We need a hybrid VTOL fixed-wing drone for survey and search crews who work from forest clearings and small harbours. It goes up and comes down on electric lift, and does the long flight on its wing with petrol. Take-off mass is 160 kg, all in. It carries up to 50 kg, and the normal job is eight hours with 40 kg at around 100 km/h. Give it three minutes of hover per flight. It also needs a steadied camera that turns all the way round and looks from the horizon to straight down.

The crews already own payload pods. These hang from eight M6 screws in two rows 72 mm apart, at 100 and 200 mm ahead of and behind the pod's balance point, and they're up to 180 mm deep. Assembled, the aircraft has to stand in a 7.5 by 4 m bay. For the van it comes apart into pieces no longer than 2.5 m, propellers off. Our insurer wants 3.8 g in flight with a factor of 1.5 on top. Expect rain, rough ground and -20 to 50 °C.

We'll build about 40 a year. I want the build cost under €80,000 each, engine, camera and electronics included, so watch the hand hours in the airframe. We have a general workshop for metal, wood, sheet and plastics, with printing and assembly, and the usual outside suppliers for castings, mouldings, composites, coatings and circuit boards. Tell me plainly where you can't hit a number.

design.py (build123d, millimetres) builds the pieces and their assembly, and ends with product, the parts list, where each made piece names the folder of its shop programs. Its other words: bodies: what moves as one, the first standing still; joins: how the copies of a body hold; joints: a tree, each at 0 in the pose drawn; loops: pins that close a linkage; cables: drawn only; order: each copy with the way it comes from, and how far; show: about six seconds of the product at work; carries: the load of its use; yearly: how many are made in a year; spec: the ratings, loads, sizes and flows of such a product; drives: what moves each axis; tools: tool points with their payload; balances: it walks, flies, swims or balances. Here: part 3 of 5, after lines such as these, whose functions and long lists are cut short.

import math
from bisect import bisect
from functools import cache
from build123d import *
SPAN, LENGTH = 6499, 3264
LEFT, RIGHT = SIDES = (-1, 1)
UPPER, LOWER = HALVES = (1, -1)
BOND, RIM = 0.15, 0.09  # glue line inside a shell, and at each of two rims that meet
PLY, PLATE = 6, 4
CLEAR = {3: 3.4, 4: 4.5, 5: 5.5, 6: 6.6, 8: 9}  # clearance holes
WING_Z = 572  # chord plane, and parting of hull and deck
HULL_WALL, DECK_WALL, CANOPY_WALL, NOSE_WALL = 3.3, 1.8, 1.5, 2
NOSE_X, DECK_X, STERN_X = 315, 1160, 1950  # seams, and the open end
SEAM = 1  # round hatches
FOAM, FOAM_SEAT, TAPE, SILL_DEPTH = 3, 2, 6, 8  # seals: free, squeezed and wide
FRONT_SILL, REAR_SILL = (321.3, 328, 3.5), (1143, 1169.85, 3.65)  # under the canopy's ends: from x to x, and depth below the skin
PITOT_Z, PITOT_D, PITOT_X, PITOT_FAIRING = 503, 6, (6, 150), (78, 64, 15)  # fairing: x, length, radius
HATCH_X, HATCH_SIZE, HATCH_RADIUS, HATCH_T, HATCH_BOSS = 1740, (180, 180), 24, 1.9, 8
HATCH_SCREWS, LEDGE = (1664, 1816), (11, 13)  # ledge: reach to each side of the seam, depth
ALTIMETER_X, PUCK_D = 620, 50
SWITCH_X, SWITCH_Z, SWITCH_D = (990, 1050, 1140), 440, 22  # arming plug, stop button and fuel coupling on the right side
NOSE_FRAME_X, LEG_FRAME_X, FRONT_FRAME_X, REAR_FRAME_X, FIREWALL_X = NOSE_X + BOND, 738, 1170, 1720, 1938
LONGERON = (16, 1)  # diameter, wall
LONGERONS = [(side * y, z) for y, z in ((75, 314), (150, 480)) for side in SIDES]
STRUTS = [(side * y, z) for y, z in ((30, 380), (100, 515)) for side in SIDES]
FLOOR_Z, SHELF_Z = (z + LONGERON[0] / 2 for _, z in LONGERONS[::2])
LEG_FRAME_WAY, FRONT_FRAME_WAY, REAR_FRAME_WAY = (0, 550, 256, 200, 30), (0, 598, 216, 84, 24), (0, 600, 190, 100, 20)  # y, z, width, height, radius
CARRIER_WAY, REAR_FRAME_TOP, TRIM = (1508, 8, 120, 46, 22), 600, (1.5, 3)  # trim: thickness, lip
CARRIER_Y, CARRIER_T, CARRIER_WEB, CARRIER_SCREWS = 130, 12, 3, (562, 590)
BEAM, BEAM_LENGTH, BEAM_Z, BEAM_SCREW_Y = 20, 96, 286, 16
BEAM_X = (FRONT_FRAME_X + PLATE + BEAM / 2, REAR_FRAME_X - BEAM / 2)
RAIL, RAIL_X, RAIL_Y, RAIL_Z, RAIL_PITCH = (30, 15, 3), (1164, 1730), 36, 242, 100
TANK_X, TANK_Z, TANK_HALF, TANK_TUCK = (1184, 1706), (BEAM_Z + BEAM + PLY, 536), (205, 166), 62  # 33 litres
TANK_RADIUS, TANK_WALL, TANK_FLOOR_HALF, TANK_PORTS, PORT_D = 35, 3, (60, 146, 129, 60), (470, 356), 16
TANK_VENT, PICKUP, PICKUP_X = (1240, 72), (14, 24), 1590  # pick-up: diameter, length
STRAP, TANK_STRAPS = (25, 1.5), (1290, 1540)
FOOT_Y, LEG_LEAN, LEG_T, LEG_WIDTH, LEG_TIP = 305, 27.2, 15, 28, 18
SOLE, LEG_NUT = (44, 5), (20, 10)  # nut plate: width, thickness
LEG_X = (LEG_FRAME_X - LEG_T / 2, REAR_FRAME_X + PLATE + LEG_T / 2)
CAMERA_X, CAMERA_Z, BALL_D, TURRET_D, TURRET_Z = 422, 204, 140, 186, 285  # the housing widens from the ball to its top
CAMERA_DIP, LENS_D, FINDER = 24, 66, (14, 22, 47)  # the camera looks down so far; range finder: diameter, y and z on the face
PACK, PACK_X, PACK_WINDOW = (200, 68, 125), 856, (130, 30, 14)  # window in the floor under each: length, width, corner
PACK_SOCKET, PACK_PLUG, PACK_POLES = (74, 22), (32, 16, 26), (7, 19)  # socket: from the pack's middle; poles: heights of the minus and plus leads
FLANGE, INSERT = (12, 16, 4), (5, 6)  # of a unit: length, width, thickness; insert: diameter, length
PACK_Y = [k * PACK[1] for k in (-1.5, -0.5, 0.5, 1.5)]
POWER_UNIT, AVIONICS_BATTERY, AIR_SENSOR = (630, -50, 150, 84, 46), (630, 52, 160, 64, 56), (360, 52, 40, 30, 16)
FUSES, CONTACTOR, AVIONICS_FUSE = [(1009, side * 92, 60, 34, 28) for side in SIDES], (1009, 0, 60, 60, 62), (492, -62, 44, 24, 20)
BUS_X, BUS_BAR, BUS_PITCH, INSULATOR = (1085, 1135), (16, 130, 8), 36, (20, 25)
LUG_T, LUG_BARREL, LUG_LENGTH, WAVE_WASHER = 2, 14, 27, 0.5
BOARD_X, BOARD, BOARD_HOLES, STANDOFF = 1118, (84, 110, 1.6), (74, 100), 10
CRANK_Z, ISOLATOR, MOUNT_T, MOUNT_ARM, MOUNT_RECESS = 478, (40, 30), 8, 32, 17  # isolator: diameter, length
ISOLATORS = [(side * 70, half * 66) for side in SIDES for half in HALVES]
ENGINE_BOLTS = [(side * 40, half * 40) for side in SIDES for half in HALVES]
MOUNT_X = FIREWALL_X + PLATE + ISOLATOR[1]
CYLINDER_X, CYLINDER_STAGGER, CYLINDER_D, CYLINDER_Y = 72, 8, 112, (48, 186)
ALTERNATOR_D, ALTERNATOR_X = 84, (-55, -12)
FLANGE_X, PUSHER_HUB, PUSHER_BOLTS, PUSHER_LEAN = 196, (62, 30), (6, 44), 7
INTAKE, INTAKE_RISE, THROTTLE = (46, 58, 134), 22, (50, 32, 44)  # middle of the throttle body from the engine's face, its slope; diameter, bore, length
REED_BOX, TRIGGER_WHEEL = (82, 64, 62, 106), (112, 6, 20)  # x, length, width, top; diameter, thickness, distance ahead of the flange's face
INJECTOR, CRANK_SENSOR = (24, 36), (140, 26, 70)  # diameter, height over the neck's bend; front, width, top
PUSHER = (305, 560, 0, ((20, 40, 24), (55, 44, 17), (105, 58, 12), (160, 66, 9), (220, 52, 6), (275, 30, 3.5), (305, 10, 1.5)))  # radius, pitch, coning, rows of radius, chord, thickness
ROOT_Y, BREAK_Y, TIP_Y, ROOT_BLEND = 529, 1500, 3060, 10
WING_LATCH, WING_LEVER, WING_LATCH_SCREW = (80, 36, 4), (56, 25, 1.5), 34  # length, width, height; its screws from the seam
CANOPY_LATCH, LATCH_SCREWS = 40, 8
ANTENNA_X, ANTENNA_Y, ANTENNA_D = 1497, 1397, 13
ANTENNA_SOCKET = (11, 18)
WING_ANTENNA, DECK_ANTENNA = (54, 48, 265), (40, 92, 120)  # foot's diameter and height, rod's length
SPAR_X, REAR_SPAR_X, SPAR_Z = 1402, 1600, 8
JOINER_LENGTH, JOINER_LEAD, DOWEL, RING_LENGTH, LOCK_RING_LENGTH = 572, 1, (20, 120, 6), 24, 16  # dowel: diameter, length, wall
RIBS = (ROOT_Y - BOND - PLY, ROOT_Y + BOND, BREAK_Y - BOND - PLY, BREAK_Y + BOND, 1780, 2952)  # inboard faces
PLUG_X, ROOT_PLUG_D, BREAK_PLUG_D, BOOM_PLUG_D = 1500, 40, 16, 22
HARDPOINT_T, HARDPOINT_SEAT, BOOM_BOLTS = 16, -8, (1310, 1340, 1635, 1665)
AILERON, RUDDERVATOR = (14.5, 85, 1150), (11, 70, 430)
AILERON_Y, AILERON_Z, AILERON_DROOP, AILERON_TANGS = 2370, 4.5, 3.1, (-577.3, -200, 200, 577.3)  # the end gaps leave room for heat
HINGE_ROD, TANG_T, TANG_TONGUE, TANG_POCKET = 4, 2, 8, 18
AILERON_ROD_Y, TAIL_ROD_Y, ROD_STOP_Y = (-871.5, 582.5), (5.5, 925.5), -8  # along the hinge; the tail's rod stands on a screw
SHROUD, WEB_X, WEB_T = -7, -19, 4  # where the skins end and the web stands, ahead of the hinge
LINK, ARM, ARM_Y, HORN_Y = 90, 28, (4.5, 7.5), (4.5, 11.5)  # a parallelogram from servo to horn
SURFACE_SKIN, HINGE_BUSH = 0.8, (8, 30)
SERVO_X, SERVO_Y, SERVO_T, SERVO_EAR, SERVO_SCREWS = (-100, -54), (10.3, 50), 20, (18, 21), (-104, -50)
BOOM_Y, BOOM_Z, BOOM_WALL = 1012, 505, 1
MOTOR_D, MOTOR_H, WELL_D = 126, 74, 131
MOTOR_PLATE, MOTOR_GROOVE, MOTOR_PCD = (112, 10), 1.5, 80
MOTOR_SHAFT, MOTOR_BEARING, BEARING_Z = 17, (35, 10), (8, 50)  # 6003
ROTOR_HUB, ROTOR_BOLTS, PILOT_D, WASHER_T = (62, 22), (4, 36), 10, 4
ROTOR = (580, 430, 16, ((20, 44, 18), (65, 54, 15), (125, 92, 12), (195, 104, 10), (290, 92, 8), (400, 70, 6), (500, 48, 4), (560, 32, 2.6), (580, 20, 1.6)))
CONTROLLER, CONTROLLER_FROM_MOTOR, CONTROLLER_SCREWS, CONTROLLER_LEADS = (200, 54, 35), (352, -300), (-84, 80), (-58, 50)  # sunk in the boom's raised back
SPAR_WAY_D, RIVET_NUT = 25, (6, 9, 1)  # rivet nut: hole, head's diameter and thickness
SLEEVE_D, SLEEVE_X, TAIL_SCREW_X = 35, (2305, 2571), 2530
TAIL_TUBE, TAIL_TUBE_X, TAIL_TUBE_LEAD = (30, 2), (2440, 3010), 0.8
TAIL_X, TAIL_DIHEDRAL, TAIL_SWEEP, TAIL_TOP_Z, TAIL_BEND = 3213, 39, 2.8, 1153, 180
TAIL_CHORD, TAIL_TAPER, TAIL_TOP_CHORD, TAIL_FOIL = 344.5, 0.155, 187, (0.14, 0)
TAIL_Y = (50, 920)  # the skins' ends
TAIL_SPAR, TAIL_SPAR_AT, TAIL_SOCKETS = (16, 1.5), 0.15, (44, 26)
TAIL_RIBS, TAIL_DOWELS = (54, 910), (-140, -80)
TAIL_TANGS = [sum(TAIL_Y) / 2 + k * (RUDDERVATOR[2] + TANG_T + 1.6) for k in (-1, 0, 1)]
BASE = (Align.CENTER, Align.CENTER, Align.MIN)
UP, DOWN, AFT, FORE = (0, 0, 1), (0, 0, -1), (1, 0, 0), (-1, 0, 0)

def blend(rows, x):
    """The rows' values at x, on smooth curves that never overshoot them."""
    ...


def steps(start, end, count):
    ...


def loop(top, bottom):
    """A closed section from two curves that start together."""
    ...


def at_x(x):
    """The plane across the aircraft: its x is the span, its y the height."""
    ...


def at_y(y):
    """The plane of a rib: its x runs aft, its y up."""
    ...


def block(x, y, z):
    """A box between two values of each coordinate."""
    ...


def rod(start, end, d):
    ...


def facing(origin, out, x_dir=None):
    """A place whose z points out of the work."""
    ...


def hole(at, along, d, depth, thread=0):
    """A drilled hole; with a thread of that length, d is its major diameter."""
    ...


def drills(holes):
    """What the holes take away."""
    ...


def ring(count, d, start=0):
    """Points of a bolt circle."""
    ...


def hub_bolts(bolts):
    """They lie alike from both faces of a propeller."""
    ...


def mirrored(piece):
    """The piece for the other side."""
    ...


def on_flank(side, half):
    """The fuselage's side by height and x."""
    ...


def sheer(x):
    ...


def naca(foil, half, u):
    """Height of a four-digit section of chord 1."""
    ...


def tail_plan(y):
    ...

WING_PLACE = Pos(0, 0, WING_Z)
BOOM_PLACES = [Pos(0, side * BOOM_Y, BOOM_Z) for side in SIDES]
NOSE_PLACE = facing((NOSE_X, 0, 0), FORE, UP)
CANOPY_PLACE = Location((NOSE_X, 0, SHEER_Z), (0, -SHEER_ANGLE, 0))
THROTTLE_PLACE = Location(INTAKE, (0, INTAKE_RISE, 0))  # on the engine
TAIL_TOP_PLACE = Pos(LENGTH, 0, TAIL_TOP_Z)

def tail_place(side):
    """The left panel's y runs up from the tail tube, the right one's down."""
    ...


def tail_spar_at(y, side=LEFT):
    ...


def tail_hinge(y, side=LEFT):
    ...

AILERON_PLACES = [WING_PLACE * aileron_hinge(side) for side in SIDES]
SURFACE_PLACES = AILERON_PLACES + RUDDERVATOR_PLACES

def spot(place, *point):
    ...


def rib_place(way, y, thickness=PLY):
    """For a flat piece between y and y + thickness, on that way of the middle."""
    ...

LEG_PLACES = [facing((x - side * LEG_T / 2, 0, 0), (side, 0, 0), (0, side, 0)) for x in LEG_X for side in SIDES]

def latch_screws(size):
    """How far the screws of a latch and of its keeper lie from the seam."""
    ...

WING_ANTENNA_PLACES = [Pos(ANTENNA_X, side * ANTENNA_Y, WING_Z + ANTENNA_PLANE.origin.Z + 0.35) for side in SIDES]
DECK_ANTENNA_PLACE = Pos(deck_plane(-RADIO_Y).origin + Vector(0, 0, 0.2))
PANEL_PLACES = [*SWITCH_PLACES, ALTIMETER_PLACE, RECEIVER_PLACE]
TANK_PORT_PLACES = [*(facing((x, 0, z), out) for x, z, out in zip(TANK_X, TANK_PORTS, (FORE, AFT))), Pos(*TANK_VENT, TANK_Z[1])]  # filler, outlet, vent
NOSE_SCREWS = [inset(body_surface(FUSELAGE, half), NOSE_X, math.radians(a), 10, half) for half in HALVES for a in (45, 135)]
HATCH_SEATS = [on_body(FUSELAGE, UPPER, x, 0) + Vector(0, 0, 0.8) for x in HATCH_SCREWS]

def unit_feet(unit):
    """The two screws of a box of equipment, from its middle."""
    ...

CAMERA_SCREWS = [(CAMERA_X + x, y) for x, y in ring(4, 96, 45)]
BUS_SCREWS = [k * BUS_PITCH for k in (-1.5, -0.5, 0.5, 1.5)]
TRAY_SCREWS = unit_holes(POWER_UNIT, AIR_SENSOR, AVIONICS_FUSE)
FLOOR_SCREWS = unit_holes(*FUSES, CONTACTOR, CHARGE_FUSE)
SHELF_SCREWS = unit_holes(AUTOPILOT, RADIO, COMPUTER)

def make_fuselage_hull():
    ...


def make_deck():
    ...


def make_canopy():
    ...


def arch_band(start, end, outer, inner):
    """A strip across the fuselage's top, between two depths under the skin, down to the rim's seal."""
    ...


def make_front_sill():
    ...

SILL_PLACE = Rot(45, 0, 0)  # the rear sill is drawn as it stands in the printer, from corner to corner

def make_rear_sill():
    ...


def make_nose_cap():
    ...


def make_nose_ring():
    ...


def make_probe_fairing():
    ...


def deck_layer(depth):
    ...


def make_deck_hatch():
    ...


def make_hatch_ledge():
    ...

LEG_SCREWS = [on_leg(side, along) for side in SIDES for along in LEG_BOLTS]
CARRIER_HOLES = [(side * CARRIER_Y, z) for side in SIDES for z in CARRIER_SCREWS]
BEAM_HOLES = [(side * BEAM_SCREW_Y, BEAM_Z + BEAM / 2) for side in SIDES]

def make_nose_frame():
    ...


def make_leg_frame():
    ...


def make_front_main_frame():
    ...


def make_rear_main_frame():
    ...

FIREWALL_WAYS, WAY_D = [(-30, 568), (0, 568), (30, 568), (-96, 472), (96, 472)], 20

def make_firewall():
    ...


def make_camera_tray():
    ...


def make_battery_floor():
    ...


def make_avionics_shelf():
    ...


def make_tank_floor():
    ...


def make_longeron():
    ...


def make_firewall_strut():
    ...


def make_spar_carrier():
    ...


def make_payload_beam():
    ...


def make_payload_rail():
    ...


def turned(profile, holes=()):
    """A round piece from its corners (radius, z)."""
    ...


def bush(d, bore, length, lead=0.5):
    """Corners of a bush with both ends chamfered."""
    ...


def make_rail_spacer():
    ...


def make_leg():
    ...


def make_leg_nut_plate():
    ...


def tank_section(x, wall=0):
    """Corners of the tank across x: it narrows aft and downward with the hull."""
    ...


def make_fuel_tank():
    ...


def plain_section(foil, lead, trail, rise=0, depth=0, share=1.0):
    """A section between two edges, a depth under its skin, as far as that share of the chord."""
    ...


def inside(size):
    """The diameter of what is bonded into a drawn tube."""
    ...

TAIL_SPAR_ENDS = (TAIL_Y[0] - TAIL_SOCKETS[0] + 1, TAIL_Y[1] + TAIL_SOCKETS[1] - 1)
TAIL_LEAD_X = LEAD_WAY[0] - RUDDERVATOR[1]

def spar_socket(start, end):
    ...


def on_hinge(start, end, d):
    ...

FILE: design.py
@cache
def make_left_tail_top():
    """From the panel's end round the bend to the middle; the origin is the trailing edge there."""
    panel, start = TAIL_TOP_PLACE.inverse() * tail_place(LEFT), TAIL_Y[1] + BOND
    first, slope = spot(panel, 0, start, 0), math.radians(TAIL_DIHEDRAL)
    level = -first.Y + first.Z / math.tan(slope) - TAIL_BEND * math.tan(slope / 2)
    straight = (-first.Z - TAIL_BEND * (1 - math.cos(slope))) / math.sin(slope)
    bend = TAIL_BEND * slope

    def section(s, depth=0, share=1.0):
        angle = slope * min(max((straight + bend - s) / bend, 0), 1)
        run = max(straight - s, 0) * complex(math.cos(slope), math.sin(slope)) - max(s - straight - bend, 0)
        point = complex(-level - TAIL_BEND * math.sin(angle), TAIL_BEND * (math.cos(angle) - 1)) - run
        fade = max(1 - s / (straight + bend), 0) ** 2
        place = Pos(first.X * fade, point.real, point.imag) * Rot(math.degrees(angle), 0, 0) * Rot(0, 0, -TAIL_SWEEP * fade) * Plane.XZ.location
        return place * plain_section(TAIL_FOIL, -TAIL_TOP_CHORD - (tail_plan(start)[2] - TAIL_TOP_CHORD) * fade, 0, 0, depth, share)

    end = straight + bend + level - BOND / 2
    with BuildPart() as top:
        add(Solid.make_loft([section(s) for s in steps(0, end, 14)]))
        add(Solid.make_loft([section(s, 1.6, 0.85) for s in steps(TAIL_SOCKETS[1] + 6, end - 22, 12)]), mode=Mode.SUBTRACT)
        add(panel * spar_socket(start - 3, start + TAIL_SOCKETS[1]), mode=Mode.SUBTRACT)
        add(panel * on_hinge(start - 3, TAIL_ROD_Y[1] + 0.5, 5), mode=Mode.SUBTRACT)
        add(panel * rod((TAIL_LEAD_X, start - 1, 0), (TAIL_LEAD_X, start + 40, 0), 12), mode=Mode.SUBTRACT)
        add([rod((x, 0, 0), (x, -30, 0), 8.3) for x in TAIL_DOWELS], mode=Mode.SUBTRACT)
    return top.part


def make_right_tail_top():
    return mirrored(make_left_tail_top())


# ---------------------------------------------------------------- standard parts

def screw(d, length, head):
    """The shank hangs from z = 0; head: its corners from the rim to the top."""
    with BuildPart() as piece:
        with BuildSketch(Plane.XZ):
            Polygon((0, -length), (0.4 * d, -length), (d / 2, 0.1 * d - length), (d / 2, 0), *head, (0, head[-1][1]), align=None)
        revolve(axis=Axis.Z)
        with BuildSketch(Plane.XY.offset(head[-1][1])):
            RegularPolygon(0.4 * d if head[-1][1] >= d else 0.33 * d, 6)
        extrude(amount=-0.55 * head[-1][1], mode=Mode.SUBTRACT)
    return piece.part


@cache
def cap_screw(d, length):  # ISO 4762
    r = {3: 5.5, 4: 7, 5: 8.5, 6: 10, 8: 13}[d] / 2
    return screw(d, length, [(r, 0), (r, 0.9 * d), (0.9 * r, d)])


@cache
def button_screw(d, length):  # ISO 7380
    r, high = {4: (3.8, 2.2), 5: (4.75, 2.75), 6: (5.25, 3.3)}[d]
    return screw(d, length, [(r, 0), (r, 0.15 * high), (0.8 * r, 0.65 * high), (0.42 * r, high)])


@cache
def tapping_screw(length, d=2.9):  # pan head
    return turned([(0, -length), (0.1 * d, -length), (d / 2, 0.8 * d - length), (d / 2, 0), (0.945 * d, 0), (0.945 * d, 0.48 * d), (0.63 * d, 0.83 * d), (0, 0.83 * d)])


@cache
def washer(d, thickness):  # ISO 7089, or DIN 137 pressed flat
    return turned([(d / 2 + 0.2, 0), (d, 0), (d, thickness), (d / 2 + 0.2, thickness)])


def make_potted_insert():  # M4
    d, length = INSERT
    return turned([(2, -length), (d / 2, -length), (d / 2, 0), (2, 0)])


def make_rivet_nut():  # M4, before it is set
    d, head, thick = RIVET_NUT
    return turned([(2, -10), (d / 2 - 0.4, -10), (d / 2 - 0.05, -9.6), (d / 2 - 0.05, 0), (head / 2, 0), (head / 2, thick), (2.35, thick), (2.35, -5.5), (2, -5.5)])


def make_panel_nut():  # M22 x 1
    with BuildPart() as nut:
        with BuildSketch():
            RegularPolygon(12.5, 6, major_radius=False)
            Circle(SWITCH_D / 2, mode=Mode.SUBTRACT)
        extrude(amount=3)
    return nut.part


def make_link_nut():  # ISO 10511 M3
    d, flats, hexagon, high = 3, 5.5, 2.4, 4
    with BuildPart() as nut:
        with BuildSketch():
            RegularPolygon(flats / 2, 6, major_radius=False)
        extrude(amount=hexagon)
        Cylinder(0.47 * flats, high, align=BASE)
        Hole(d / 2)
    return nut.part


def make_tail_dowel():  # ISO 2338
    return turned([(0, 0), (3.2, 0), (4, 0.8), (4, 39.2), (3.2, 40), (0, 40)])


def post_taps(length, lower, upper, deep):
    return [hole((0, 0, 0), UP, lower, deep, deep), hole((0, 0, length), DOWN, upper, deep, deep)]


def post(d, length, taps, sides=6):
    with BuildPart() as piece:
        with BuildSketch():
            RegularPolygon(d / 2, sides) if sides else Circle(d / 2)
        extrude(amount=length)
        add(drills(taps), mode=Mode.SUBTRACT)
    return piece.part


STANDOFF_TAPS, INSULATOR_TAPS, ISOLATOR_TAPS = [hole((0, 0, 0), UP, 3, STANDOFF, STANDOFF)], post_taps(INSULATOR[1], 4, 6, 11), post_taps(ISOLATOR[1], 8, 8, 8)


def make_board_standoff():
    return post(6.3, STANDOFF, STANDOFF_TAPS)


def make_bus_insulator():
    return post(*INSULATOR, INSULATOR_TAPS)


def make_engine_isolator():
    return post(*ISOLATOR, ISOLATOR_TAPS, 0)


# ---------------------------------------------------------------- lift drive

MOTOR_TAPS = [hole((x, y, 0), UP, 6, 12, 12) for x, y in ring(4, MOTOR_PCD, 45)]
BELL_TAPS = [hole((x, y, MOTOR_H), DOWN, 6, 11, 11) for x, y in hub_bolts(ROTOR_BOLTS)]
STATOR_Z, STATOR_D, STATOR_TEETH = (19, 60), 110, 24


def make_lift_motor_base():
    seat, wide = MOTOR_BEARING[0] / 2, MOTOR_BEARING[1]
    low, high = BEARING_Z
    with BuildPart() as base:
        add(turned([(0, 0), (56, 0), (56, 4), (22, 6), (22, high + wide), (seat, high + wide), (seat, high), (15, high), (15, low + wide), (seat, low + wide),
                    (seat, low), (15, low), (15, 4), (0, 4)]))
        with PolarLocations(MOTOR_PCD / 2, 4, 45):
            Cylinder(7, 13.5, align=BASE)
        with PolarLocations(MOTOR_PCD / 2, 4):
            Cylinder(11, 20, mode=Mode.SUBTRACT)
        add(drills(MOTOR_TAPS), mode=Mode.SUBTRACT)
    return base.part


def make_lift_motor_stator():
    with BuildPart() as stator:
        with BuildSketch(Plane.XY.offset(STATOR_Z[0])):
            Circle(32)
            with PolarLocations(42, STATOR_TEETH):
                Rectangle(22, 5)
            with PolarLocations(STATOR_D / 2 - 1.5, STATOR_TEETH):
                Rectangle(2.4, 11)
            Circle(22, mode=Mode.SUBTRACT)
        extrude(amount=STATOR_Z[1] - STATOR_Z[0])
    return stator.part


def make_lift_motor_winding():
    with BuildPart() as winding:
        add(turned(bush(104, 66, STATOR_Z[1] - STATOR_Z[0] + 8, 2)).moved(Pos(0, 0, STATOR_Z[0] - 4)))
        with BuildSketch(Plane.XY.offset(STATOR_Z[0])):
            with PolarLocations(42, STATOR_TEETH):
                Rectangle(24, 5.2)
        extrude(amount=STATOR_Z[1] - STATOR_Z[0], mode=Mode.SUBTRACT)
    return winding.part


def make_lift_motor_bearing():
    return turned(bush(MOTOR_BEARING[0], MOTOR_SHAFT + 0.06, MOTOR_BEARING[1], 0.3))


def make_lift_motor_bell():
    r, shaft, low, high = MOTOR_D / 2, MOTOR_SHAFT / 2, BEARING_Z[0] - 0.1, BEARING_Z[1] + MOTOR_BEARING[1] + 0.1
    with BuildPart() as bell:
        add(turned([(0, 5), (11, 5), (11, low), (shaft, low), (shaft, high), (11, high), (11, 62), (29, 62), (29, 66), (r - 9, 66), (r - 3.5, 61), (r - 3.5, 12), (r, 12), (r, 62),
                    (r - 8, 70), (ROTOR_HUB[0] / 2, 71), (ROTOR_HUB[0] / 2, MOTOR_H), (PILOT_D / 2, MOTOR_H), (PILOT_D / 2, MOTOR_H + 14), (0, MOTOR_H + 14)]))
        with Locations((0, 0, STATOR_Z[0])):
            with PolarLocations(r - 5.2, 28):  # magnets
                Box(3.8, 10, STATOR_Z[1] - STATOR_Z[0], align=BASE)
        with BuildSketch(Plane.XY.offset(63.5)):  # vents
            with PolarLocations(r - 8, 12):
                SlotOverall(16, 8, rotation=90)
        extrude(amount=10, mode=Mode.SUBTRACT)
        add(drills(BELL_TAPS), mode=Mode.SUBTRACT)
    return bell.part


def propeller(blade, hub, bolts, hand):
    """Two twisted blades on a hub that stands on z = 0; hand 1 turns anticlockwise seen from above and pulls upward."""
    radius, pitch, coning, rows = blade
    sections = []
    for r in steps(rows[0][0], radius, 20):
        chord, thick = blend(rows, r)
        angle = math.atan(pitch / (2 * math.pi * r)) * min(1, (r - rows[0][0]) / (0.2 * radius)) ** 0.8
        turn, middle = complex(math.cos(angle), math.sin(angle)), 1j * (hub[1] / 2 + coning * r / radius)
        foil = (thick / chord, 0.04 * min(1, r / 150))
        top, bottom = ([complex(0.4 - u * u, naca(foil, half, u) + half * u * u * 0.3 / chord) * chord * turn + middle for u in steps(0, 1, 8)] for half in HALVES)
        sections.append(at_x(r) * loop(*([complex(hand * p.real, p.imag) for p in points] for points in (top, bottom))))
    one = Solid.make_loft(sections)
    with BuildPart() as piece:
        Cylinder(hub[0] / 2, hub[1], align=BASE)
        add([one, one.rotate(Axis.Z, 180)])
        Hole(PILOT_D / 2 + 0.03)
        with Locations(*hub_bolts(bolts)):
            Hole(3.1)
    return piece.part


def make_clockwise_rotor():
    return propeller(ROTOR, ROTOR_HUB, ROTOR_BOLTS, -1)


def make_anticlockwise_rotor():
    return propeller(ROTOR, ROTOR_HUB, ROTOR_BOLTS, 1)


CONTROLLER_DECK, CONTROLLER_SINK, CONTROLLER_SEAT = 16, 22, 19  # under the heat sink; where it ends; under the screws' heads
FIN_PITCH, FIN_GAP, FIN_DEPTH, CONTROLLER_SHOULDER, CONTROLLER_END = 10, 4, 9, 13, 26  # the case falls to that height at its end


def controller_screw_ways():
    return [cut for x in CONTROLLER_SCREWS for cut in (rod((x, 0, -1), (x, 0, 60), CLEAR[4]), rod((x, 0, CONTROLLER_SEAT), (x, 0, 60), 8.5))]


def controller_section(x, wide, high, shoulder=CONTROLLER_SHOULDER):
    with BuildSketch(at_x(x)) as section:
        with Locations((0, RIVET_NUT[2])):
            Rectangle(wide, high - RIVET_NUT[2], align=(Align.CENTER, Align.MIN))
        fillet(section.vertices().group_by(Axis.Y)[-1], shoulder)
    return section.sketch.face()


def controller_body():
    """Round-shouldered like the boom's back, and falling toward the wing."""
    length, wide, high = CONTROLLER
    with BuildPart() as body:
        loft([controller_section(x, wide, z) for x, z in ((-length / 2, high), (CONTROLLER_SINK + 30, high), (length / 2 - 14, high - 3), (length / 2, CONTROLLER_END))], ruled=True)
        with BuildSketch():
            RectangleRounded(length, wide + 0.2, 6)
        extrude(amount=high + 1, mode=Mode.INTERSECT)
        add(controller_screw_ways(), mode=Mode.SUBTRACT)
    return body.part


SINK_ROOM = ((-CONTROLLER[0], CONTROLLER_SINK), (-CONTROLLER[1], CONTROLLER[1]), (CONTROLLER_DECK, 2 * CONTROLLER[2]))


def make_speed_controller():
    with BuildPart() as case:
        add(controller_body())
        add(block(*SINK_ROOM), mode=Mode.SUBTRACT)
    return case.part


def make_controller_heat_sink():
    length, wide, high = CONTROLLER
    with BuildPart() as sink:
        add(controller_body())
        add(block(*SINK_ROOM), mode=Mode.INTERSECT)
        with Locations(((CONTROLLER_SINK - length / 2) / 2, 0, high)):
            with GridLocations(FIN_PITCH, 1, 11, 1):
                Box(FIN_GAP, 2 * wide, 2 * FIN_DEPTH, mode=Mode.SUBTRACT)
    return sink.part


# ---------------------------------------------------------------- engine; the origin is where the crank's axis meets the mount

ENGINE_TAPS = [hole((0, y, z), AFT, 8, 14, 14) for y, z in ENGINE_BOLTS]
FLANGE_TAPS = [hole((x, y, 0), DOWN, 6, 12, 12) for x, y in hub_bolts(PUSHER_BOLTS)]
CRANK_D, CRANK_BEARING, CRANK_BEARING_X = 25, (52, 15), (14, 125)  # 6205

CASE_TOP, REED_SEAT, SENSOR_SEAT = 46, 56, TRIGGER_WHEEL[0] / 2 + 1
CYLINDER_PLACES = [Location((CYLINDER_X + side * CYLINDER_STAGGER, 0, 0), (0, 0, 90 - 90 * side)) for side in SIDES]


def along_x(d, start, end, y=0, z=0):
    return rod((start, y, z), (end, y, z), d)


def make_crankcase():
    x, length, wide, _ = REED_BOX
    with BuildPart() as case:
        with BuildSketch(Plane.YZ):
            RectangleRounded(104, 104, 12)
        extrude(amount=16)
        with BuildSketch(at_x(16)):
            RectangleRounded(2 * CYLINDER_Y[0], 2 * CASE_TOP, 18)
        extrude(amount=118)
        add([Solid.make_cone(38, 25, 32, at_x(134)), along_x(50, ALTERNATOR_X[1], 0)])
        with BuildSketch(Plane.XY.offset(CASE_TOP - 10)):  # the reed box's flange, and the crank sensor's bracket
            with Locations((x, 0)):
                RectangleRounded(length + 20, wide + 14, 10)
        extrude(amount=REED_SEAT - CASE_TOP + 10)
        with BuildSketch(Plane.XZ):
            Polygon((126, 20), (164, 20), (164, SENSOR_SEAT), (CRANK_SENSOR[0], SENSOR_SEAT), (CRANK_SENSOR[0], REED_SEAT + 20), (126, REED_SEAT + 20), align=None)
        extrude(amount=CRANK_SENSOR[1] / 2, both=True)
        add([along_x(14, 104, 140, y, z) for y, z in ring(4, 96, 45)])  # bosses of the case's bolts
        add([along_x(CRANK_D + 0.3, -20, 190), along_x(76, CRANK_BEARING_X[0] + CRANK_BEARING[1], CRANK_BEARING_X[1]), rod((x, 0, 0), (x, 0, REED_SEAT), THROTTLE[1]),
             along_x(CRANK_BEARING[0], CRANK_BEARING_X[0], CRANK_BEARING_X[1] + CRANK_BEARING[1]), *drills(ENGINE_TAPS)], mode=Mode.SUBTRACT)
    return case.part


def reed_box():
    x, length, wide, top = REED_BOX
    with BuildPart() as box:
        with BuildSketch(Plane.XY.offset(REED_SEAT)):
            with Locations((x, 0)):
                RectangleRounded(length, wide, 18)
        extrude(amount=top - REED_SEAT)
        fillet(box.faces().sort_by(Axis.Z)[-1].edges(), 15)
    return box.part


NECK = [*(spot(THROTTLE_PLACE, THROTTLE[2] / 2 + more, 0, 0) for more in (0, 22)), Vector(REED_BOX[0], 4, REED_BOX[3] - 26)]  # mouth, bend and foot


def intake_way(d):
    mouth, knee, foot = NECK
    return [rod(mouth, knee, d), Solid.make_sphere(d / 2 + 1, Plane(knee)), rod(knee, foot, d)]


def make_reed_box():
    x, _, _, top = REED_BOX
    with BuildPart() as box:
        add(reed_box())
        add([rod((x, 0, REED_SEAT), (x, 0, top - 8), THROTTLE[1] + 12), rod(*NECK[1:], THROTTLE[1])], mode=Mode.SUBTRACT)
    return box.part


def make_intake_neck():
    """It carries the throttle body, and the injector on its bend."""
    (d, high), knee = INJECTOR, NECK[1]
    with BuildPart() as neck:
        add([*intake_way(THROTTLE[0] - 10), rod(knee, knee + (0, 0, high - 8), d), along_x(16, knee.X - 10, knee.X + 32, knee.Y, knee.Z + high - 14)])
        add([reed_box(), *intake_way(THROTTLE[1])], mode=Mode.SUBTRACT)
    return neck.part


def make_crank_sensor():
    """It reaches over the trigger wheel's rim."""
    front, wide, top = CRANK_SENSOR
    with BuildPart() as sensor:
        add(block((front, FLANGE_X - TRIGGER_WHEEL[2] + TRIGGER_WHEEL[1]), (-wide / 2, wide / 2), (SENSOR_SEAT, top)))
        fillet(sensor.faces().sort_by(Axis.Z)[-1].edges(), 4)
    return sensor.part


def make_engine_cylinder():
    """Along y, with its fins, plug cap and exhaust port."""
    foot, head = CYLINDER_Y
    with BuildPart() as cylinder:
        add(rod((0, foot, 0), (0, head - 12, 0), 72))
        for y in steps(foot + 14, head - 34, 9):
            with BuildSketch(at_y(y)):
                RectangleRounded(CYLINDER_D - 4, CYLINDER_D - 4, 38)
            extrude(amount=3)
        with BuildSketch(at_y(head)):
            Circle(CYLINDER_D / 2 - 5)
            with GridLocations(1, 12, 1, 8):
                Rectangle(CYLINDER_D, 7, mode=Mode.SUBTRACT)
        extrude(amount=30)
        add([rod((0, head - 32, 0), (0, head - 27, 0), CYLINDER_D - 6), rod((0, head - 20, 0), (0, head + 16, 0), 23), block((-22, 22), (58, 92), (-57, -30))])
        add(rod((0, foot - 1, 0), (0, head - 40, 0), 60), mode=Mode.SUBTRACT)
    return cylinder.part


def make_crank_bearing():
    return turned(bush(CRANK_BEARING[0], CRANK_D + 0.06, CRANK_BEARING[1], 1))


def make_crankshaft():
    """Along z from the propeller's flange, with its two webs and the trigger wheel."""
    front, rear = CRANK_BEARING_X[0] + CRANK_BEARING[1] + 0.1 - FLANGE_X, CRANK_BEARING_X[1] - 0.1 - FLANGE_X
    r, end, flange = CRANK_D / 2, ALTERNATOR_X[0] - FLANGE_X, PUSHER_HUB[0] / 2
    rim, wheel = TRIGGER_WHEEL[0] / 2, (-TRIGGER_WHEEL[2], TRIGGER_WHEEL[1] - TRIGGER_WHEEL[2])
    return turned([(0, end), (r, end), (r, front), (17, front), (35, front + 6), (35, front + 20), (r, front + 20), (r, rear - 20), (35, rear - 20), (35, rear - 6), (17, rear), (r, rear),
                   (r, wheel[0]), (rim, wheel[0]), (rim, wheel[1]), (flange, wheel[1]), (flange, 0), (PILOT_D / 2, 0), (PILOT_D / 2, 20), (0, 20)], FLANGE_TAPS)


def make_alternator_stator():
    return turned(bush(70, CRANK_D + 4, 34, 2))


def make_alternator_rotor():
    r, length = ALTERNATOR_D / 2, ALTERNATOR_X[1] - ALTERNATOR_X[0] - 14
    return turned([(CRANK_D / 2, 0), (r - 2, 0), (r, 2), (r, length), (36, length), (36, 6), (CRANK_D / 2, 6)])


def make_silencer():
    with BuildPart() as silencer:
        add(rod((CYLINDER_X, -96, -104), (CYLINDER_X, 96, -104), 66))
        fillet(silencer.edges().filter_by(GeomType.CIRCLE), 10)
        add([rod((CYLINDER_X + side * CYLINDER_STAGGER, side * 75, -57), (CYLINDER_X + side * CYLINDER_STAGGER, side * 75, -95), 26) for side in SIDES])
        add([rod((CYLINDER_X, side * 30, -110), (CYLINDER_X + 50, side * 30, -150), 18) for side in SIDES])
    return silencer.part


def make_throttle_body():
    d, bore, length = THROTTLE
    with BuildPart() as body:
        add(block((-20, 14), (-44, -18), (-22, 34)))  # its servo
        fillet(body.edges().filter_by(Axis.Y), 6)
        add(along_x(d, -length / 2, length / 2))
        add([along_x(bore, -length, length), rod((0, -40, 0), (0, 22, 0), 6.1)], mode=Mode.SUBTRACT)
    return body.part


def make_throttle_butterfly():
    with BuildPart() as butterfly:
        add([rod((0, -39.9, 0), (0, 21.9, 0), 6), along_x(THROTTLE[1] - 0.6, -0.6, 0.6)])
    return butterfly.part


def make_air_filter():
    bore = THROTTLE[1] / 2
    return turned([(bore, 0), (22, 0), (26, 6), (26, 30), (22, 35), (0, 36), (0, 30), (bore, 30)])


def make_pusher_propeller():
    return propeller(PUSHER, PUSHER_HUB, PUSHER_BOLTS, -1)


# ---------------------------------------------------------------- servos and links, in the hinge's place

def make_servo():
    with BuildPart() as case:
        add(block(SERVO_X, SERVO_Y, (-SERVO_T / 2, SERVO_T / 2)))
        fillet(case.edges().filter_by(Axis.Y), 2)
        add(block((SERVO_SCREWS[0] - 4, SERVO_SCREWS[1] + 4), SERVO_EAR, (-8, 8)))
        add([rod((-LINK, 0, 0), (-LINK, SERVO_Y[0] + 12, 0), 8.06), *(rod((x, SERVO_EAR[0], 0), (x, SERVO_EAR[1], 0), 3.2) for x in SERVO_SCREWS)], mode=Mode.SUBTRACT)
    return case.part


def make_servo_arm():
    with BuildPart() as arm:
        with BuildSketch(at_y(ARM_Y[1])):
            with Locations((-LINK, -ARM / 2)):
                SlotCenterToCenter(ARM, 9, rotation=90)
            with Locations((-LINK, -ARM)):
                Circle(1.6, mode=Mode.SUBTRACT)
        extrude(amount=ARM_Y[1] - ARM_Y[0])
        add([rod((-LINK, ARM_Y[0], 0), (-LINK, SERVO_Y[0] - 0.1, 0), 14), rod((-LINK, ARM_Y[1], 0), (-LINK, SERVO_Y[0] + 11.9, 0), 8)])
    return arm.part


def make_pushrod():
    with BuildPart() as link:
        for x, way in ((-LINK, 1), (0, -1)):
            add([rod((x, -2.4, -ARM), (x, 2.4, -ARM), 11), along_x(6.5, x + 5 * way, x + 22 * way, 0, -ARM)])
        add(along_x(4, 20 - LINK, -20, 0, -ARM))
        add([rod((x, -4, -ARM), (x, 4, -ARM), 7.06) for x in (-LINK, 0)], mode=Mode.SUBTRACT)
    return link.part


def make_link_ball():
    """Along z, with a collar at each end."""
    return turned([(1.55, -4), (2.8, -4), (4, -3), (4, -2.5), (3.5, -2.5), (3.5, 2.5), (4, 2.5), (4, 3), (2.8, ARM_Y[0]), (1.55, ARM_Y[0])])


# ---------------------------------------------------------------- camera turret, about the ball's centre

TURRET_TAPS = [hole((x - CAMERA_X, y, FLOOR_Z - CAMERA_Z), DOWN, 4, 9, 9) for x, y in CAMERA_SCREWS]
TURRET_TOP, BALL_HALF, LENS_X = TURRET_Z - CAMERA_Z, 52, -58


def make_turret_base():
    low, high = TURRET_TOP + 0.1, FLOOR_Z - CAMERA_Z
    return turned([(15.03, low), (60, low), (60, high), (0, high), (0, high - 6), (24, high - 6), (24, low + 20), (15.03, low + 20)], TURRET_TAPS)


def make_turret_yoke():
    """A housing that slopes down onto the ball, and runs on round it as two cheeks."""
    r, top = BALL_D / 2 + 1, TURRET_D / 2
    with BuildPart() as yoke:
        with BuildSketch(Plane.XZ):
            with BuildLine():
                cheek = CenterArc((0, 0), r, -90, 63)
                flank = Spline(cheek @ 1, (top, TURRET_TOP - 30), tangents=(cheek % 1, (0.1, 1)))
                Polyline(flank @ 1, (top, TURRET_TOP), (15, TURRET_TOP), (15, TURRET_TOP + 20.2), (22, TURRET_TOP + 20.2), (22, TURRET_TOP + 26), (0, TURRET_TOP + 26), cheek @ 0)
            make_face()
        revolve(axis=Axis.Z)
        with BuildSketch(Plane.XZ):  # the ball's room, open high in front for the view upward
            Circle(r + 0.5)
            Polygon((-top - 1, -r - 1), (top + 1, -r - 1), (top + 1, 22), (0, 22), (0, 52), (-top - 1, 58), align=None)
        extrude(amount=BALL_HALF, both=True, mode=Mode.SUBTRACT)
        add(rod((0, -60, 0), (0, 60, 0), 20.06), mode=Mode.SUBTRACT)
    return yoke.part


FINDER_AT = Vector(-math.sqrt(BALL_D ** 2 / 4 - FINDER[1] ** 2 - FINDER[2] ** 2), -FINDER[1], FINDER[2])
FINDER_PLACE = facing(FINDER_AT, FINDER_AT)


def make_camera_ball():
    with BuildPart() as ball:
        Sphere(BALL_D / 2)
        add(block((LENS_X, BALL_D), (0.1 - BALL_HALF, BALL_HALF - 0.1), (-BALL_D, BALL_D)), mode=Mode.INTERSECT)
        add(rod((0, -59, 0), (0, 59, 0), 20))
        add([along_x(LENS_D, LENS_X - 1, LENS_X + 3), FINDER_PLACE * rod((0, 0, -4), (0, 0, 5), FINDER[0])], mode=Mode.SUBTRACT)
    return ball.part


def make_camera_window():
    with BuildPart() as pane:
        add(along_x(LENS_D, LENS_X + 0.5, LENS_X + 3))
    return pane.part


def make_finder_window():
    with BuildPart() as pane:
        add(FINDER_PLACE * rod((0, 0, -4), (0, 0, -1), FINDER[0]))
    return pane.part


# ---------------------------------------------------------------- equipment and fittings

def equipment(unit, ribs=0, bore=CLEAR[4]):
    """A boxed unit with a screw flange at each end, and cooling ribs if it has them."""
    length, wide, high = unit[2:]
    with BuildPart() as box:
        with BuildSketch():
            RectangleRounded(length, wide, 5)
        extrude(amount=high)
        chamfer(box.faces().sort_by(Axis.Z)[-1].edges(), 1.5)
        if ribs:
            with Locations((0, 0, high)):
                with GridLocations(1, (wide - 14) / ribs, 1, ribs):
                    Box(length - 24, 3.5, 10, mode=Mode.SUBTRACT)
        with BuildSketch():
            RectangleRounded(length + 2 * FLANGE[0], FLANGE[1], 4)
            with Locations(*unit_feet(unit)):
                Circle(bore / 2, mode=Mode.SUBTRACT)
        extrude(amount=FLANGE[2])
    return box.part


PACK_SPIGOT = (24, 10, 20)  # half of it enters the pack


def pack_socket(size):
    """On top, beside the strap, as far from the rear corner on every pack."""
    return Vector(PACK_SOCKET[0] + (size[0] - PACK[0]) / 2, PACK_SOCKET[1], size[2])


def battery(size):
    with BuildPart() as pack:
        Box(*size, align=BASE)
        fillet(pack.edges().filter_by(Axis.X), 2)
        with Locations(pack_socket(size)):
            Box(*PACK_SPIGOT, mode=Mode.SUBTRACT)
    return pack.part


def make_battery_plug():
    """Keyed, with both leads leaving along x."""
    with BuildPart() as piece:
        Box(*PACK_PLUG, align=BASE)
        fillet(piece.faces().sort_by(Axis.Z)[-1].edges(), 1.5)
        Box(PACK_SPIGOT[0], PACK_SPIGOT[1] + 0.06, PACK_SPIGOT[2])  # a tight fit
    return piece.part


def cable_lug(angled):
    """Its palm lies on z = 0; the sleeved barrel points along x, or stands upright."""
    ends = [(LUG_BARREL, 0, 0), (LUG_BARREL, 0, LUG_LENGTH)] if angled else [(LUG_BARREL - 3, 0, 5.5), (LUG_LENGTH, 0, 5.5)]
    with BuildPart() as lug:
        with BuildSketch():
            with Locations(((LUG_BARREL - 7) / 2, 0)):
                RectangleRounded(LUG_BARREL + 7, 14, 4)
            Circle(3.2, mode=Mode.SUBTRACT)
        extrude(amount=LUG_T)
        add(rod(*ends, 10.6))
    return lug.part


def make_terminal_cap():
    """It grips the screw's head, whose underside is z = 0."""
    return turned([(6.3, -WAVE_WASHER), (8, -WAVE_WASHER), (8, 6), (6, 8), (0, 8), (0, 6), (4.7, 6), (4.7, 1.5), (6.3, 0.3)])


def strap(corners, radius):
    """Webbing over a load whose top corners have that radius, and under its floor."""
    with BuildSketch() as load:
        Polygon(*corners, align=None)
        fillet(load.vertices().sort_by(Axis.Y)[2:], radius)
        fillet(load.vertices().sort_by(Axis.Y)[:2], 0.3)
    with BuildPart() as band:
        with BuildSketch():
            add(Face(load.wire().offset_2d(STRAP[1])))
            add(load.sketch, mode=Mode.SUBTRACT)
        extrude(amount=STRAP[0], dir=UP)
    return band.part


def battery_strap(size):
    half, top, under = size[0] / 2 + 0.1, FLOOR_Z + PLY + size[2] + 0.1, FLOOR_Z - 0.1
    return strap([(half, top), (-half, top), (-half, under), (half, under)], 0.3)


def tank_strap(x):
    (low_y, low), (high_y, high) = tank_section(x, -0.1)[:2]
    under = low - PLY - 0.1
    return strap([(high_y, high), (-high_y, high), (-low_y + 1.4, under), (low_y - 1.4, under)], TANK_RADIUS)


def make_front_tank_strap():
    return tank_strap(TANK_STRAPS[0])


def make_rear_tank_strap():
    return tank_strap(TANK_STRAPS[1])


def make_tank_fitting():
    """A barb inside the tank, a barb with a clamp nut outside."""
    neck = PORT_D / 2 - 0.2
    return turned([(2.5, -12), (3.5, -12), (3.5, -3), (neck, -3), (neck, 0), (11, 0), (11, 3), (4, 3), (4, 6), (6.5, 6), (6.5, 16), (2.5, 16)])


def make_fuel_pickup():
    return turned(bush(PICKUP[0], 5, PICKUP[1], 2))


def grommet(d, bore, plate, flange=2):
    """Pushed into a plate that lies on z = 0, with a barb ahead of its flange."""
    seat, rim = d / 2, d / 2 + 2
    return turned([(bore / 2, -3), (seat - 1, -3), (seat + 0.7, 0), (seat, 0), (seat, plate), (rim, plate), (rim - flange / 2, plate + flange), (bore / 2, plate + flange)])


def edge_trim(way, plate, top=1000):
    """A rubber angle stuck round a cable way, as far up as the plate goes."""
    thick, lip = TRIM
    with BuildPart() as trim:
        for grow, start, amount in ((0, 0, plate), (lip, plate, thick)):
            with BuildSketch(Plane.XY.offset(start)):
                with Locations(way[:2]):
                    RectangleRounded(way[2] + 2 * grow, way[3] + 2 * grow, way[4] + grow)
                    RectangleRounded(way[2] - 2 * thick, way[3] - 2 * thick, way[4] - thick, mode=Mode.SUBTRACT)
                Rectangle(2 * LENGTH, 2 * top, mode=Mode.INTERSECT)
            extrude(amount=amount)
    return trim.part


def canopy_seal(sill, margin):
    """Foam tape on a sill, drawn at its free thickness like all the seals."""
    start, end, depth = sill
    return arch_band(start + margin, end - margin, depth - FOAM, depth)


@cache
def make_right_rim_seal():
    sections = []
    for x in steps(FRONT_SILL[0], DECK_X - SEAM, 18):
        outer, low = on_flank(RIGHT, LOWER)(sheer(x), x).Y - 0.1, sheer(x) - RIM
        sections.append(at_x(x) * (Pos(outer - TAPE / 2, low + FOAM / 2) * Wire.make_rect(TAPE, FOAM)))
    with BuildPart() as seal:
        add(Solid.make_loft(sections))
    return seal.part


def make_left_rim_seal():
    return mirrored(make_right_rim_seal())


def make_hatch_seal():
    """It runs round the screws' bosses too."""
    with BuildPart() as seal:
        with BuildSketch(Plane.XY.offset(WING_Z + 10)):
            with Locations((HATCH_X, 0)):
                for less, mode in ((2, Mode.ADD), (7, Mode.SUBTRACT)):
                    RectangleRounded(HATCH_SIZE[0] - 2 * less, HATCH_SIZE[1] - 2 * less, HATCH_RADIUS - less, mode=mode)
            with Locations(*[(x, 0) for x in HATCH_SCREWS]):
                Rectangle(HATCH_BOSS + 7, HATCH_BOSS + 7)
                Circle(HATCH_BOSS / 2 + 0.3, mode=Mode.SUBTRACT)
        extrude(amount=100)
        add(deck_layer(HATCH_T + FOAM_SEAT - FOAM), mode=Mode.INTERSECT)
        add(deck_layer(HATCH_T + FOAM_SEAT), mode=Mode.SUBTRACT)
    return seal.part


def make_strut_cap():
    outer, inner = LONGERON[0] / 2, LONGERON[0] / 2 - LONGERON[1]
    return turned([(inner - 1.5, -10), (inner - 0.5, -10), (inner + 0.3, -8), (inner + 0.3, 0), (outer, 0), (outer - 1, 3), (0, 3), (0, 1), (inner - 1.5, 1)])


def make_foot_pad():
    with BuildPart() as pad:
        add(block((FOOT_Y - 14, FOOT_Y - 14 + SOLE[0]), (0, SOLE[1]), (0, LEG_T)))
    return pad.part


def plug(d, length, nose=10):
    """Its mating face is z = 0, its body lies behind it."""
    return turned([(0, -length), (d / 2, -length), (d / 2, 0), (0.36 * d, 0), (0.36 * d, nose - 1), (0.36 * d - 1, nose), (0, nose)])


def socket(d, length, nose=10, plug_d=None):
    mouth = 0.36 * (plug_d or d) + 0.15
    return turned([(0, nose), (mouth, nose), (mouth, 0), (d / 2, 0), (d / 2, length), (0, length)])


PLUG_LENGTH, BOOM_JOINT_Z, TAIL_PLUG_D = 26, BOOM_Z + 41, inside(TAIL_TUBE)


def latch(size):
    """Base, lever and bail, shut; the origin is between its screws."""
    wire, reach, wide = 0.04 * size, 0.85 * size + 0.05, 0.42 * size
    with BuildPart() as piece:
        add(block((-5, 0.68 * size), (-8, 8), (0, 1)))
        with BuildSketch(Plane.XZ):
            Polygon((5, 1), (0.66 * size, 1), (0.66 * size, 0.12 * size), (0.58 * size, 0.16 * size), (0.3 * size, 0.14 * size), (5, 0.08 * size), align=None)
        extrude(amount=0.12 * size, both=True)
        with BuildSketch(Plane.XY.offset(0.1 * size)):
            with Locations(((0.4 * size + reach) / 2, 0)):
                RectangleRounded(reach - 0.4 * size + 2 * wire, wide + 2 * wire, wire + 1)
                RectangleRounded(reach - 0.4 * size, wide, 1, mode=Mode.SUBTRACT)
        extrude(amount=wire / 2, both=True)
        with Locations((0, -LATCH_SCREWS / 2), (0, LATCH_SCREWS / 2)):
            Hole(1.55)
    return piece.part


def keeper(size):
    seam = -latch_screws(size)[1]
    hook, lip = seam + 0.1 * size, 0.12 * size + 1.8
    with BuildPart() as piece:
        add(block((seam + 1.5, 5), (-8, 8), (0, 1)))
        with BuildSketch(Plane.XZ):
            Polygon((seam + 1.5, 1), (hook, 1), (hook, lip), (hook + 1.5, lip), (hook + 1.5, lip + 1), (seam + 1.5, lip + 1), align=None)
        extrude(amount=0.12 * size, both=True)
        with Locations((0, -LATCH_SCREWS / 2), (0, LATCH_SCREWS / 2)):
            Hole(1.55)
    return piece.part


LEVER_PINS, LEVER_PIN = 20, (1.8, 2.1, 32)  # the pivot and the draw pin lie so far to each side of the seam; diameter, height, length


def lever_pin(x):
    d, z, length = LEVER_PIN
    return rod((x, -length / 2, z), (x, length / 2, z), d)


def latch_tray(way):
    """One half of a flat latch's frame, about its screws; way points to the seam."""
    length, wide, high = WING_LATCH
    seam = way * WING_LATCH_SCREW
    with BuildPart() as tray:
        with BuildSketch():
            with Locations((seam, 0)):
                RectangleRounded(length, wide, 4)
                with Locations((way * (length - 1) / 2, 0)):
                    Rectangle(length, wide + 2, mode=Mode.SUBTRACT)
        extrude(amount=high, taper=12)
        with Locations((seam, 0, 1)):
            Box(WING_LEVER[0] + 1, WING_LEVER[1] + 1, high, align=BASE, mode=Mode.SUBTRACT)
        with Locations(*[(0, k * LATCH_SCREWS / 2, high) for k in SIDES]):
            CounterBoreHole(1.55, 3, high - 1)
        add(lever_pin(seam - way * LEVER_PINS), mode=Mode.SUBTRACT)
    return tray.part


def make_wing_latch():
    return latch_tray(1)


def make_wing_keeper():
    return latch_tray(-1)


def make_wing_latch_lever():
    """Shut and flush with its frame; its pivot lies in the latch, and its draw pin in the keeper."""
    (length, wide, thick), high = WING_LEVER, WING_LATCH[2]
    with BuildPart() as lever:
        with BuildSketch(Plane.XY.offset(high - thick)):
            with Locations((WING_LATCH_SCREW, 0)):
                RectangleRounded(length, wide, 2)
        extrude(amount=thick)
        add([lever_pin(WING_LATCH_SCREW + k * LEVER_PINS) for k in SIDES])
    return lever.part


def antenna(size):
    r = ANTENNA_D / 2
    return turned([(0, -12), (4, -12), (4, 0), (r, 0), (r, size[2] - 3), (r - 2.5, size[2]), (0, size[2])])


ANTENNA_TAP = [hole((0, 0, 0), DOWN, 8, 14, 14)]


def make_antenna_socket():
    d, length = ANTENNA_SOCKET
    return turned([(0, -length), (d / 2 - 0.5, -length), (d / 2, 0.5 - length), (d / 2, 0), (0, 0)], ANTENNA_TAP)


def make_airspeed_probe():
    return turned([(0.8, 0), (2, 1), (PITOT_D / 2, 6), (PITOT_D / 2, PITOT_X[1] - PITOT_X[0]), (0.8, PITOT_X[1] - PITOT_X[0])])


def puck():
    return turned([(0, -14), (SWITCH_D / 2, -14), (SWITCH_D / 2, 0), (PUCK_D / 2, 0), (PUCK_D / 2, 4), (PUCK_D / 2 - 4, 9), (PUCK_D / 2 - 12, 12), (0, 13)])


def panel_switch():
    return turned([(0, -34), (SWITCH_D / 2, -34), (SWITCH_D / 2, 0), (15, 0), (15, 3), (9, 3), (9, 7), (14, 7), (14, 12), (10, 15), (0, 15)])


# ---------------------------------------------------------------- places of the many small pieces

FLOOR_TOP, SHELF_TOP, PICKUP_Z = FLOOR_Z + PLY, SHELF_Z + PLY, TANK_Z[0] + TANK_WALL + PICKUP[0] / 2 + 0.15
BUS_Z, BOARD_Z = FLOOR_TOP + INSULATOR[1], SHELF_TOP + STANDOFF
LUGS = [Location((x, y, BUS_Z + BUS_BAR[2]), (0, 0, turn))  # straight to the contactor; angled to the batteries' minus, and to the wings
        for x, y, turn in (*((BUS_X[k], y, 180 - 180 * k) for k in (0, 1) for y in BUS_SCREWS[1:3]), *((x, y, math.copysign(90, y)) for x in BUS_X for y in BUS_SCREWS[::3]))]
TERMINALS = [lug * Pos(0, 0, LUG_T + WAVE_WASHER) for lug in LUGS]
PACK_PLACES = [Pos(PACK_X, y, FLOOR_TOP) for y in PACK_Y]
SPARE_PLACE = Location((*AVIONICS_BATTERY[:2], FLOOR_TOP), (0, 0, 180))
PLUG_PLACES = [*(place * Pos(pack_socket(PACK)) for place in PACK_PLACES), SPARE_PLACE * Pos(pack_socket(AVIONICS_BATTERY[2:]))]
INSERTS = [Pos(x, y, z) for screws, z in ((TRAY_SCREWS + FLOOR_SCREWS, FLOOR_TOP), (SHELF_SCREWS, SHELF_TOP)) for x, y in screws]
PANEL_NUTS = [place * facing((0, 0, -depth), DOWN) for place, depth in zip(PANEL_PLACES, (*[HULL_WALL + 0.7] * 4, DECK_WALL + 0.7))]
LEG_BOLT_PLACES = [facing((x - way * LEG_T / 2, y, z), (-way, 0, 0)) for x, way in zip(LEG_X, (1, -1)) for y, z in LEG_SCREWS]
LEG_NUT_PLACES = [facing((x - side * LEG_NUT[1] / 2, 0, 0), (side, 0, 0), (0, side, 0)) for x in (LEG_FRAME_X + PLATE + LEG_NUT[1] / 2, REAR_FRAME_X - LEG_NUT[1] / 2) for side in SIDES]
ISOLATOR_SEATS = [facing((x, y, CRANK_Z + z), out) for x, out in ((FIREWALL_X, FORE), (MOUNT_X + PLATE, AFT)) for y, z in ISOLATORS]
WING_JOINTS = ((ROOT_Y, -1), (BREAK_Y, 1))  # y, and the way that the dowel points from the inner panel
CARRIER_PLACES, HARDPOINT_PLACES = ([WING_PLACE * rib_place(side, y - t / 2, t) for side in SIDES] for y, t in ((CARRIER_Y, CARRIER_T), (BOOM_Y, HARDPOINT_T)))
ANTENNA_SEATS = [*(place * Pos(0, 0, WING_ANTENNA[1]) for place in WING_ANTENNA_PLACES), DECK_ANTENNA_PLACE * Pos(0, 0, DECK_ANTENNA[1])]
LINK_PINS = [place * facing((x, 0, -ARM), (0, 1, 0)) for place in SURFACE_PLACES for x in (-LINK, 0)]
TANG_PLACES = [*(place * Pos(0, y, 0) for place in AILERON_PLACES for y in AILERON_TANGS), *(tail_place(side) * tail_hinge(y, side) for side in SIDES for y in TAIL_TANGS)]


def bush_places(size):
    """Along the hinge: one beside each tang, from the middle outward."""
    inner = [AILERON_TANGS[2] - (TANG_POCKET + HINGE_BUSH[1]) / 2] if size == AILERON else []
    return [side * y for y in (*inner, (size[2] - HINGE_BUSH[1]) / 2) for side in SIDES]


BUSH_Y = [bush_places(size) for size in [AILERON] * 2 + [RUDDERVATOR] * 4]


def on_shelf(unit, z):
    return Pos(unit[0], unit[1], z)


def on_rear_frame(unit):
    return facing((REAR_FRAME_X + PLATE, unit[1], unit[0]), AFT, UP)


def web_place(hinge, way=1):
    """A web's x runs along the hinge, that way."""
    return hinge * facing((WEB_X - WEB_T / 2 - way * WEB_T / 2, 0, 0), (way, 0, 0), (0, way, 0))


def wing_ribs(number):
    return [WING_PLACE * rib_place(side, RIBS[number]) for side in SIDES]


def tail_ribs(number):
    return [tail_place(side) * rib_place(-side, TAIL_RIBS[number]) for side in SIDES]


def tail_spar_place(side):
    start, end = (tail_spar_at(y, side) for y in TAIL_SPAR_ENDS)
    return tail_place(side) * facing(start, end - start)


TAIL_CORE_PLACES = [tail_place(LEFT), tail_place(RIGHT) * Rot(180, 0, 0)]


def in_booms(*places):
    return [boom * place for boom in BOOM_PLACES for place in places]


TAIL_RING_PLACES = in_booms(facing((TAIL_SCREW_X - LOCK_RING_LENGTH / 2, 0, 0), AFT, DOWN))


def plug_place(side, y):
    """The mating face of a joint's connectors; z points inboard."""
    return facing((PLUG_X, side * y, WING_Z + SPAR_Z), (0, -side, 0))


def at(places, piece):
    return [place * piece for place in places]


if __name__ == "__main__":
    assembly = Compound(children=[
        Pos() * make_fuselage_hull(),  # Fuselage hull-1
        Pos() * make_deck(),  # Deck-1
        CANOPY_PLACE * make_canopy(),  # Canopy-1
        NOSE_PLACE * make_nose_cap(),  # Nose cap-1
        Pos() * make_nose_ring(),  # Nose ring-1
        Pos() * make_probe_fairing(),  # Probe fairing-1
        Pos() * make_deck_hatch(),  # Deck hatch-1
        Pos() * make_hatch_ledge(),  # Hatch ledge-1
        Pos() * make_hatch_seal(),  # Hatch seal-1
        Pos() * make_front_sill(),  # Front sill-1
        SILL_PLACE * make_rear_sill(),  # Rear sill-1
        Pos() * canopy_seal(FRONT_SILL, 0.35),  # Front canopy seal-1
        Pos() * canopy_seal(REAR_SILL, 2.4),  # Rear canopy seal-1
        Pos() * make_left_rim_seal(),  # Left rim seal-1
        Pos() * make_right_rim_seal(),  # Right rim seal-1
        *at([Pos(seat) for seat in HATCH_SEATS], tapping_screw(9.5)),  # Hatch screw
        at_x(NOSE_FRAME_X).location * make_nose_frame(),  # Nose frame-1
        *at([facing((NOSE_FRAME_X + PLY, p.real, p.imag), AFT) for p in NOSE_SCREWS], tapping_screw(13)),  # Nose screw
        at_x(LEG_FRAME_X).location * make_leg_frame(),  # Leg frame-1
        at_x(FRONT_FRAME_X).location * make_front_main_frame(),  # Front main frame-1
        at_x(REAR_FRAME_X).location * make_rear_main_frame(),  # Rear main frame-1
        at_x(FIREWALL_X).location * make_firewall(),  # Firewall-1
        *at([facing((FRONT_FRAME_X + PLATE, y, z), FORE) for y, z in LONGERONS], make_longeron()),  # Longeron
        *at([facing((REAR_FRAME_X, y, z), AFT) for y, z in STRUTS], make_firewall_strut()),  # Firewall strut
        *at([facing((FIREWALL_X + PLATE, y, z), AFT) for y, z in STRUTS], make_strut_cap()),  # Strut cap
        *at([facing((FIREWALL_X, y, z), AFT) for y, z in FIREWALL_WAYS], grommet(WAY_D, 14, PLATE)),  # Firewall grommet
        at_x(LEG_FRAME_X).location * edge_trim(LEG_FRAME_WAY, PLATE, sheer(LEG_FRAME_X) - 4),  # Leg frame trim-1
        at_x(FRONT_FRAME_X).location * edge_trim(FRONT_FRAME_WAY, PLATE),  # Front frame trim-1
        at_x(REAR_FRAME_X).location * edge_trim(REAR_FRAME_WAY, PLATE, REAR_FRAME_TOP - 1),  # Rear frame trim-1
        *at(CARRIER_PLACES, edge_trim(CARRIER_WAY, CARRIER_T)),  # Carrier trim
        Pos(0, 0, FLOOR_Z) * make_camera_tray(),  # Camera tray-1
        Pos(0, 0, FLOOR_Z) * make_battery_floor(),  # Battery floor-1
        Pos(0, 0, SHELF_Z) * make_avionics_shelf(),  # Avionics shelf-1
        Pos(0, 0, BEAM_Z + BEAM) * make_tank_floor(),  # Tank floor-1
        *at(CARRIER_PLACES, make_spar_carrier()),  # Spar carrier
        *at([facing((x, y, z), out) for holes in (BEAM_HOLES, CARRIER_HOLES) for x, out in ((FRONT_FRAME_X, FORE), (REAR_FRAME_X + PLATE, AFT)) for y, z in holes], cap_screw(6, 16)),  # Frame screw, thread lock
        *at([Pos(x, 0, BEAM_Z + BEAM / 2) * Plane.XZ.location for x in BEAM_X], make_payload_beam()),  # Payload beam
        *at([Pos(0, side * RAIL_Y, RAIL_Z) * Rot(180, 0, 0) for side in SIDES], make_payload_rail()),  # Payload rail

        *at([Pos(x, side * RAIL_Y, RAIL_Z) for x in BEAM_X for side in SIDES], make_rail_spacer()),  # Rail spacer
        *at([facing((x, side * RAIL_Y, RAIL_Z - RAIL[2]), DOWN) for x in BEAM_X for side in SIDES], cap_screw(8, 60)),  # Rail bolt, thread lock
        *at(LEG_PLACES, make_leg()),  # Leg
        *at(LEG_PLACES, make_foot_pad()),  # Foot pad
        *at(LEG_NUT_PLACES, make_leg_nut_plate()),  # Leg nut plate
        *at(LEG_BOLT_PLACES, washer(8, 1.6)),  # Leg washer
        *at([place * Pos(0, 0, 1.6) for place in LEG_BOLT_PLACES], cap_screw(8, 30)),  # Leg bolt, thread lock
        Pos() * make_fuel_tank(),  # Fuel tank-1
        *at(TANK_PORT_PLACES, make_tank_fitting()),  # Tank fitting
        facing((PICKUP_X, 0, PICKUP_Z), FORE) * make_fuel_pickup(),  # Fuel pickup-1
        at_x(TANK_STRAPS[0]).location * make_front_tank_strap(),  # Front tank strap-1
        at_x(TANK_STRAPS[1]).location * make_rear_tank_strap(),  # Rear tank strap-1

        *at(PACK_PLACES, battery(PACK)),  # Lift battery
        *at(PLUG_PLACES, make_battery_plug()),  # Battery plug
        *at([Pos(PACK_X, 0, 0) * at_y(y + STRAP[0] / 2).location for y in PACK_Y], battery_strap(PACK)),  # Battery strap
        *at([on_shelf(fuse, FLOOR_TOP) for fuse in FUSES], equipment(FUSES[0])),  # Lift fuse
        on_shelf(CONTACTOR, FLOOR_TOP) * equipment(CONTACTOR),  # Contactor-1
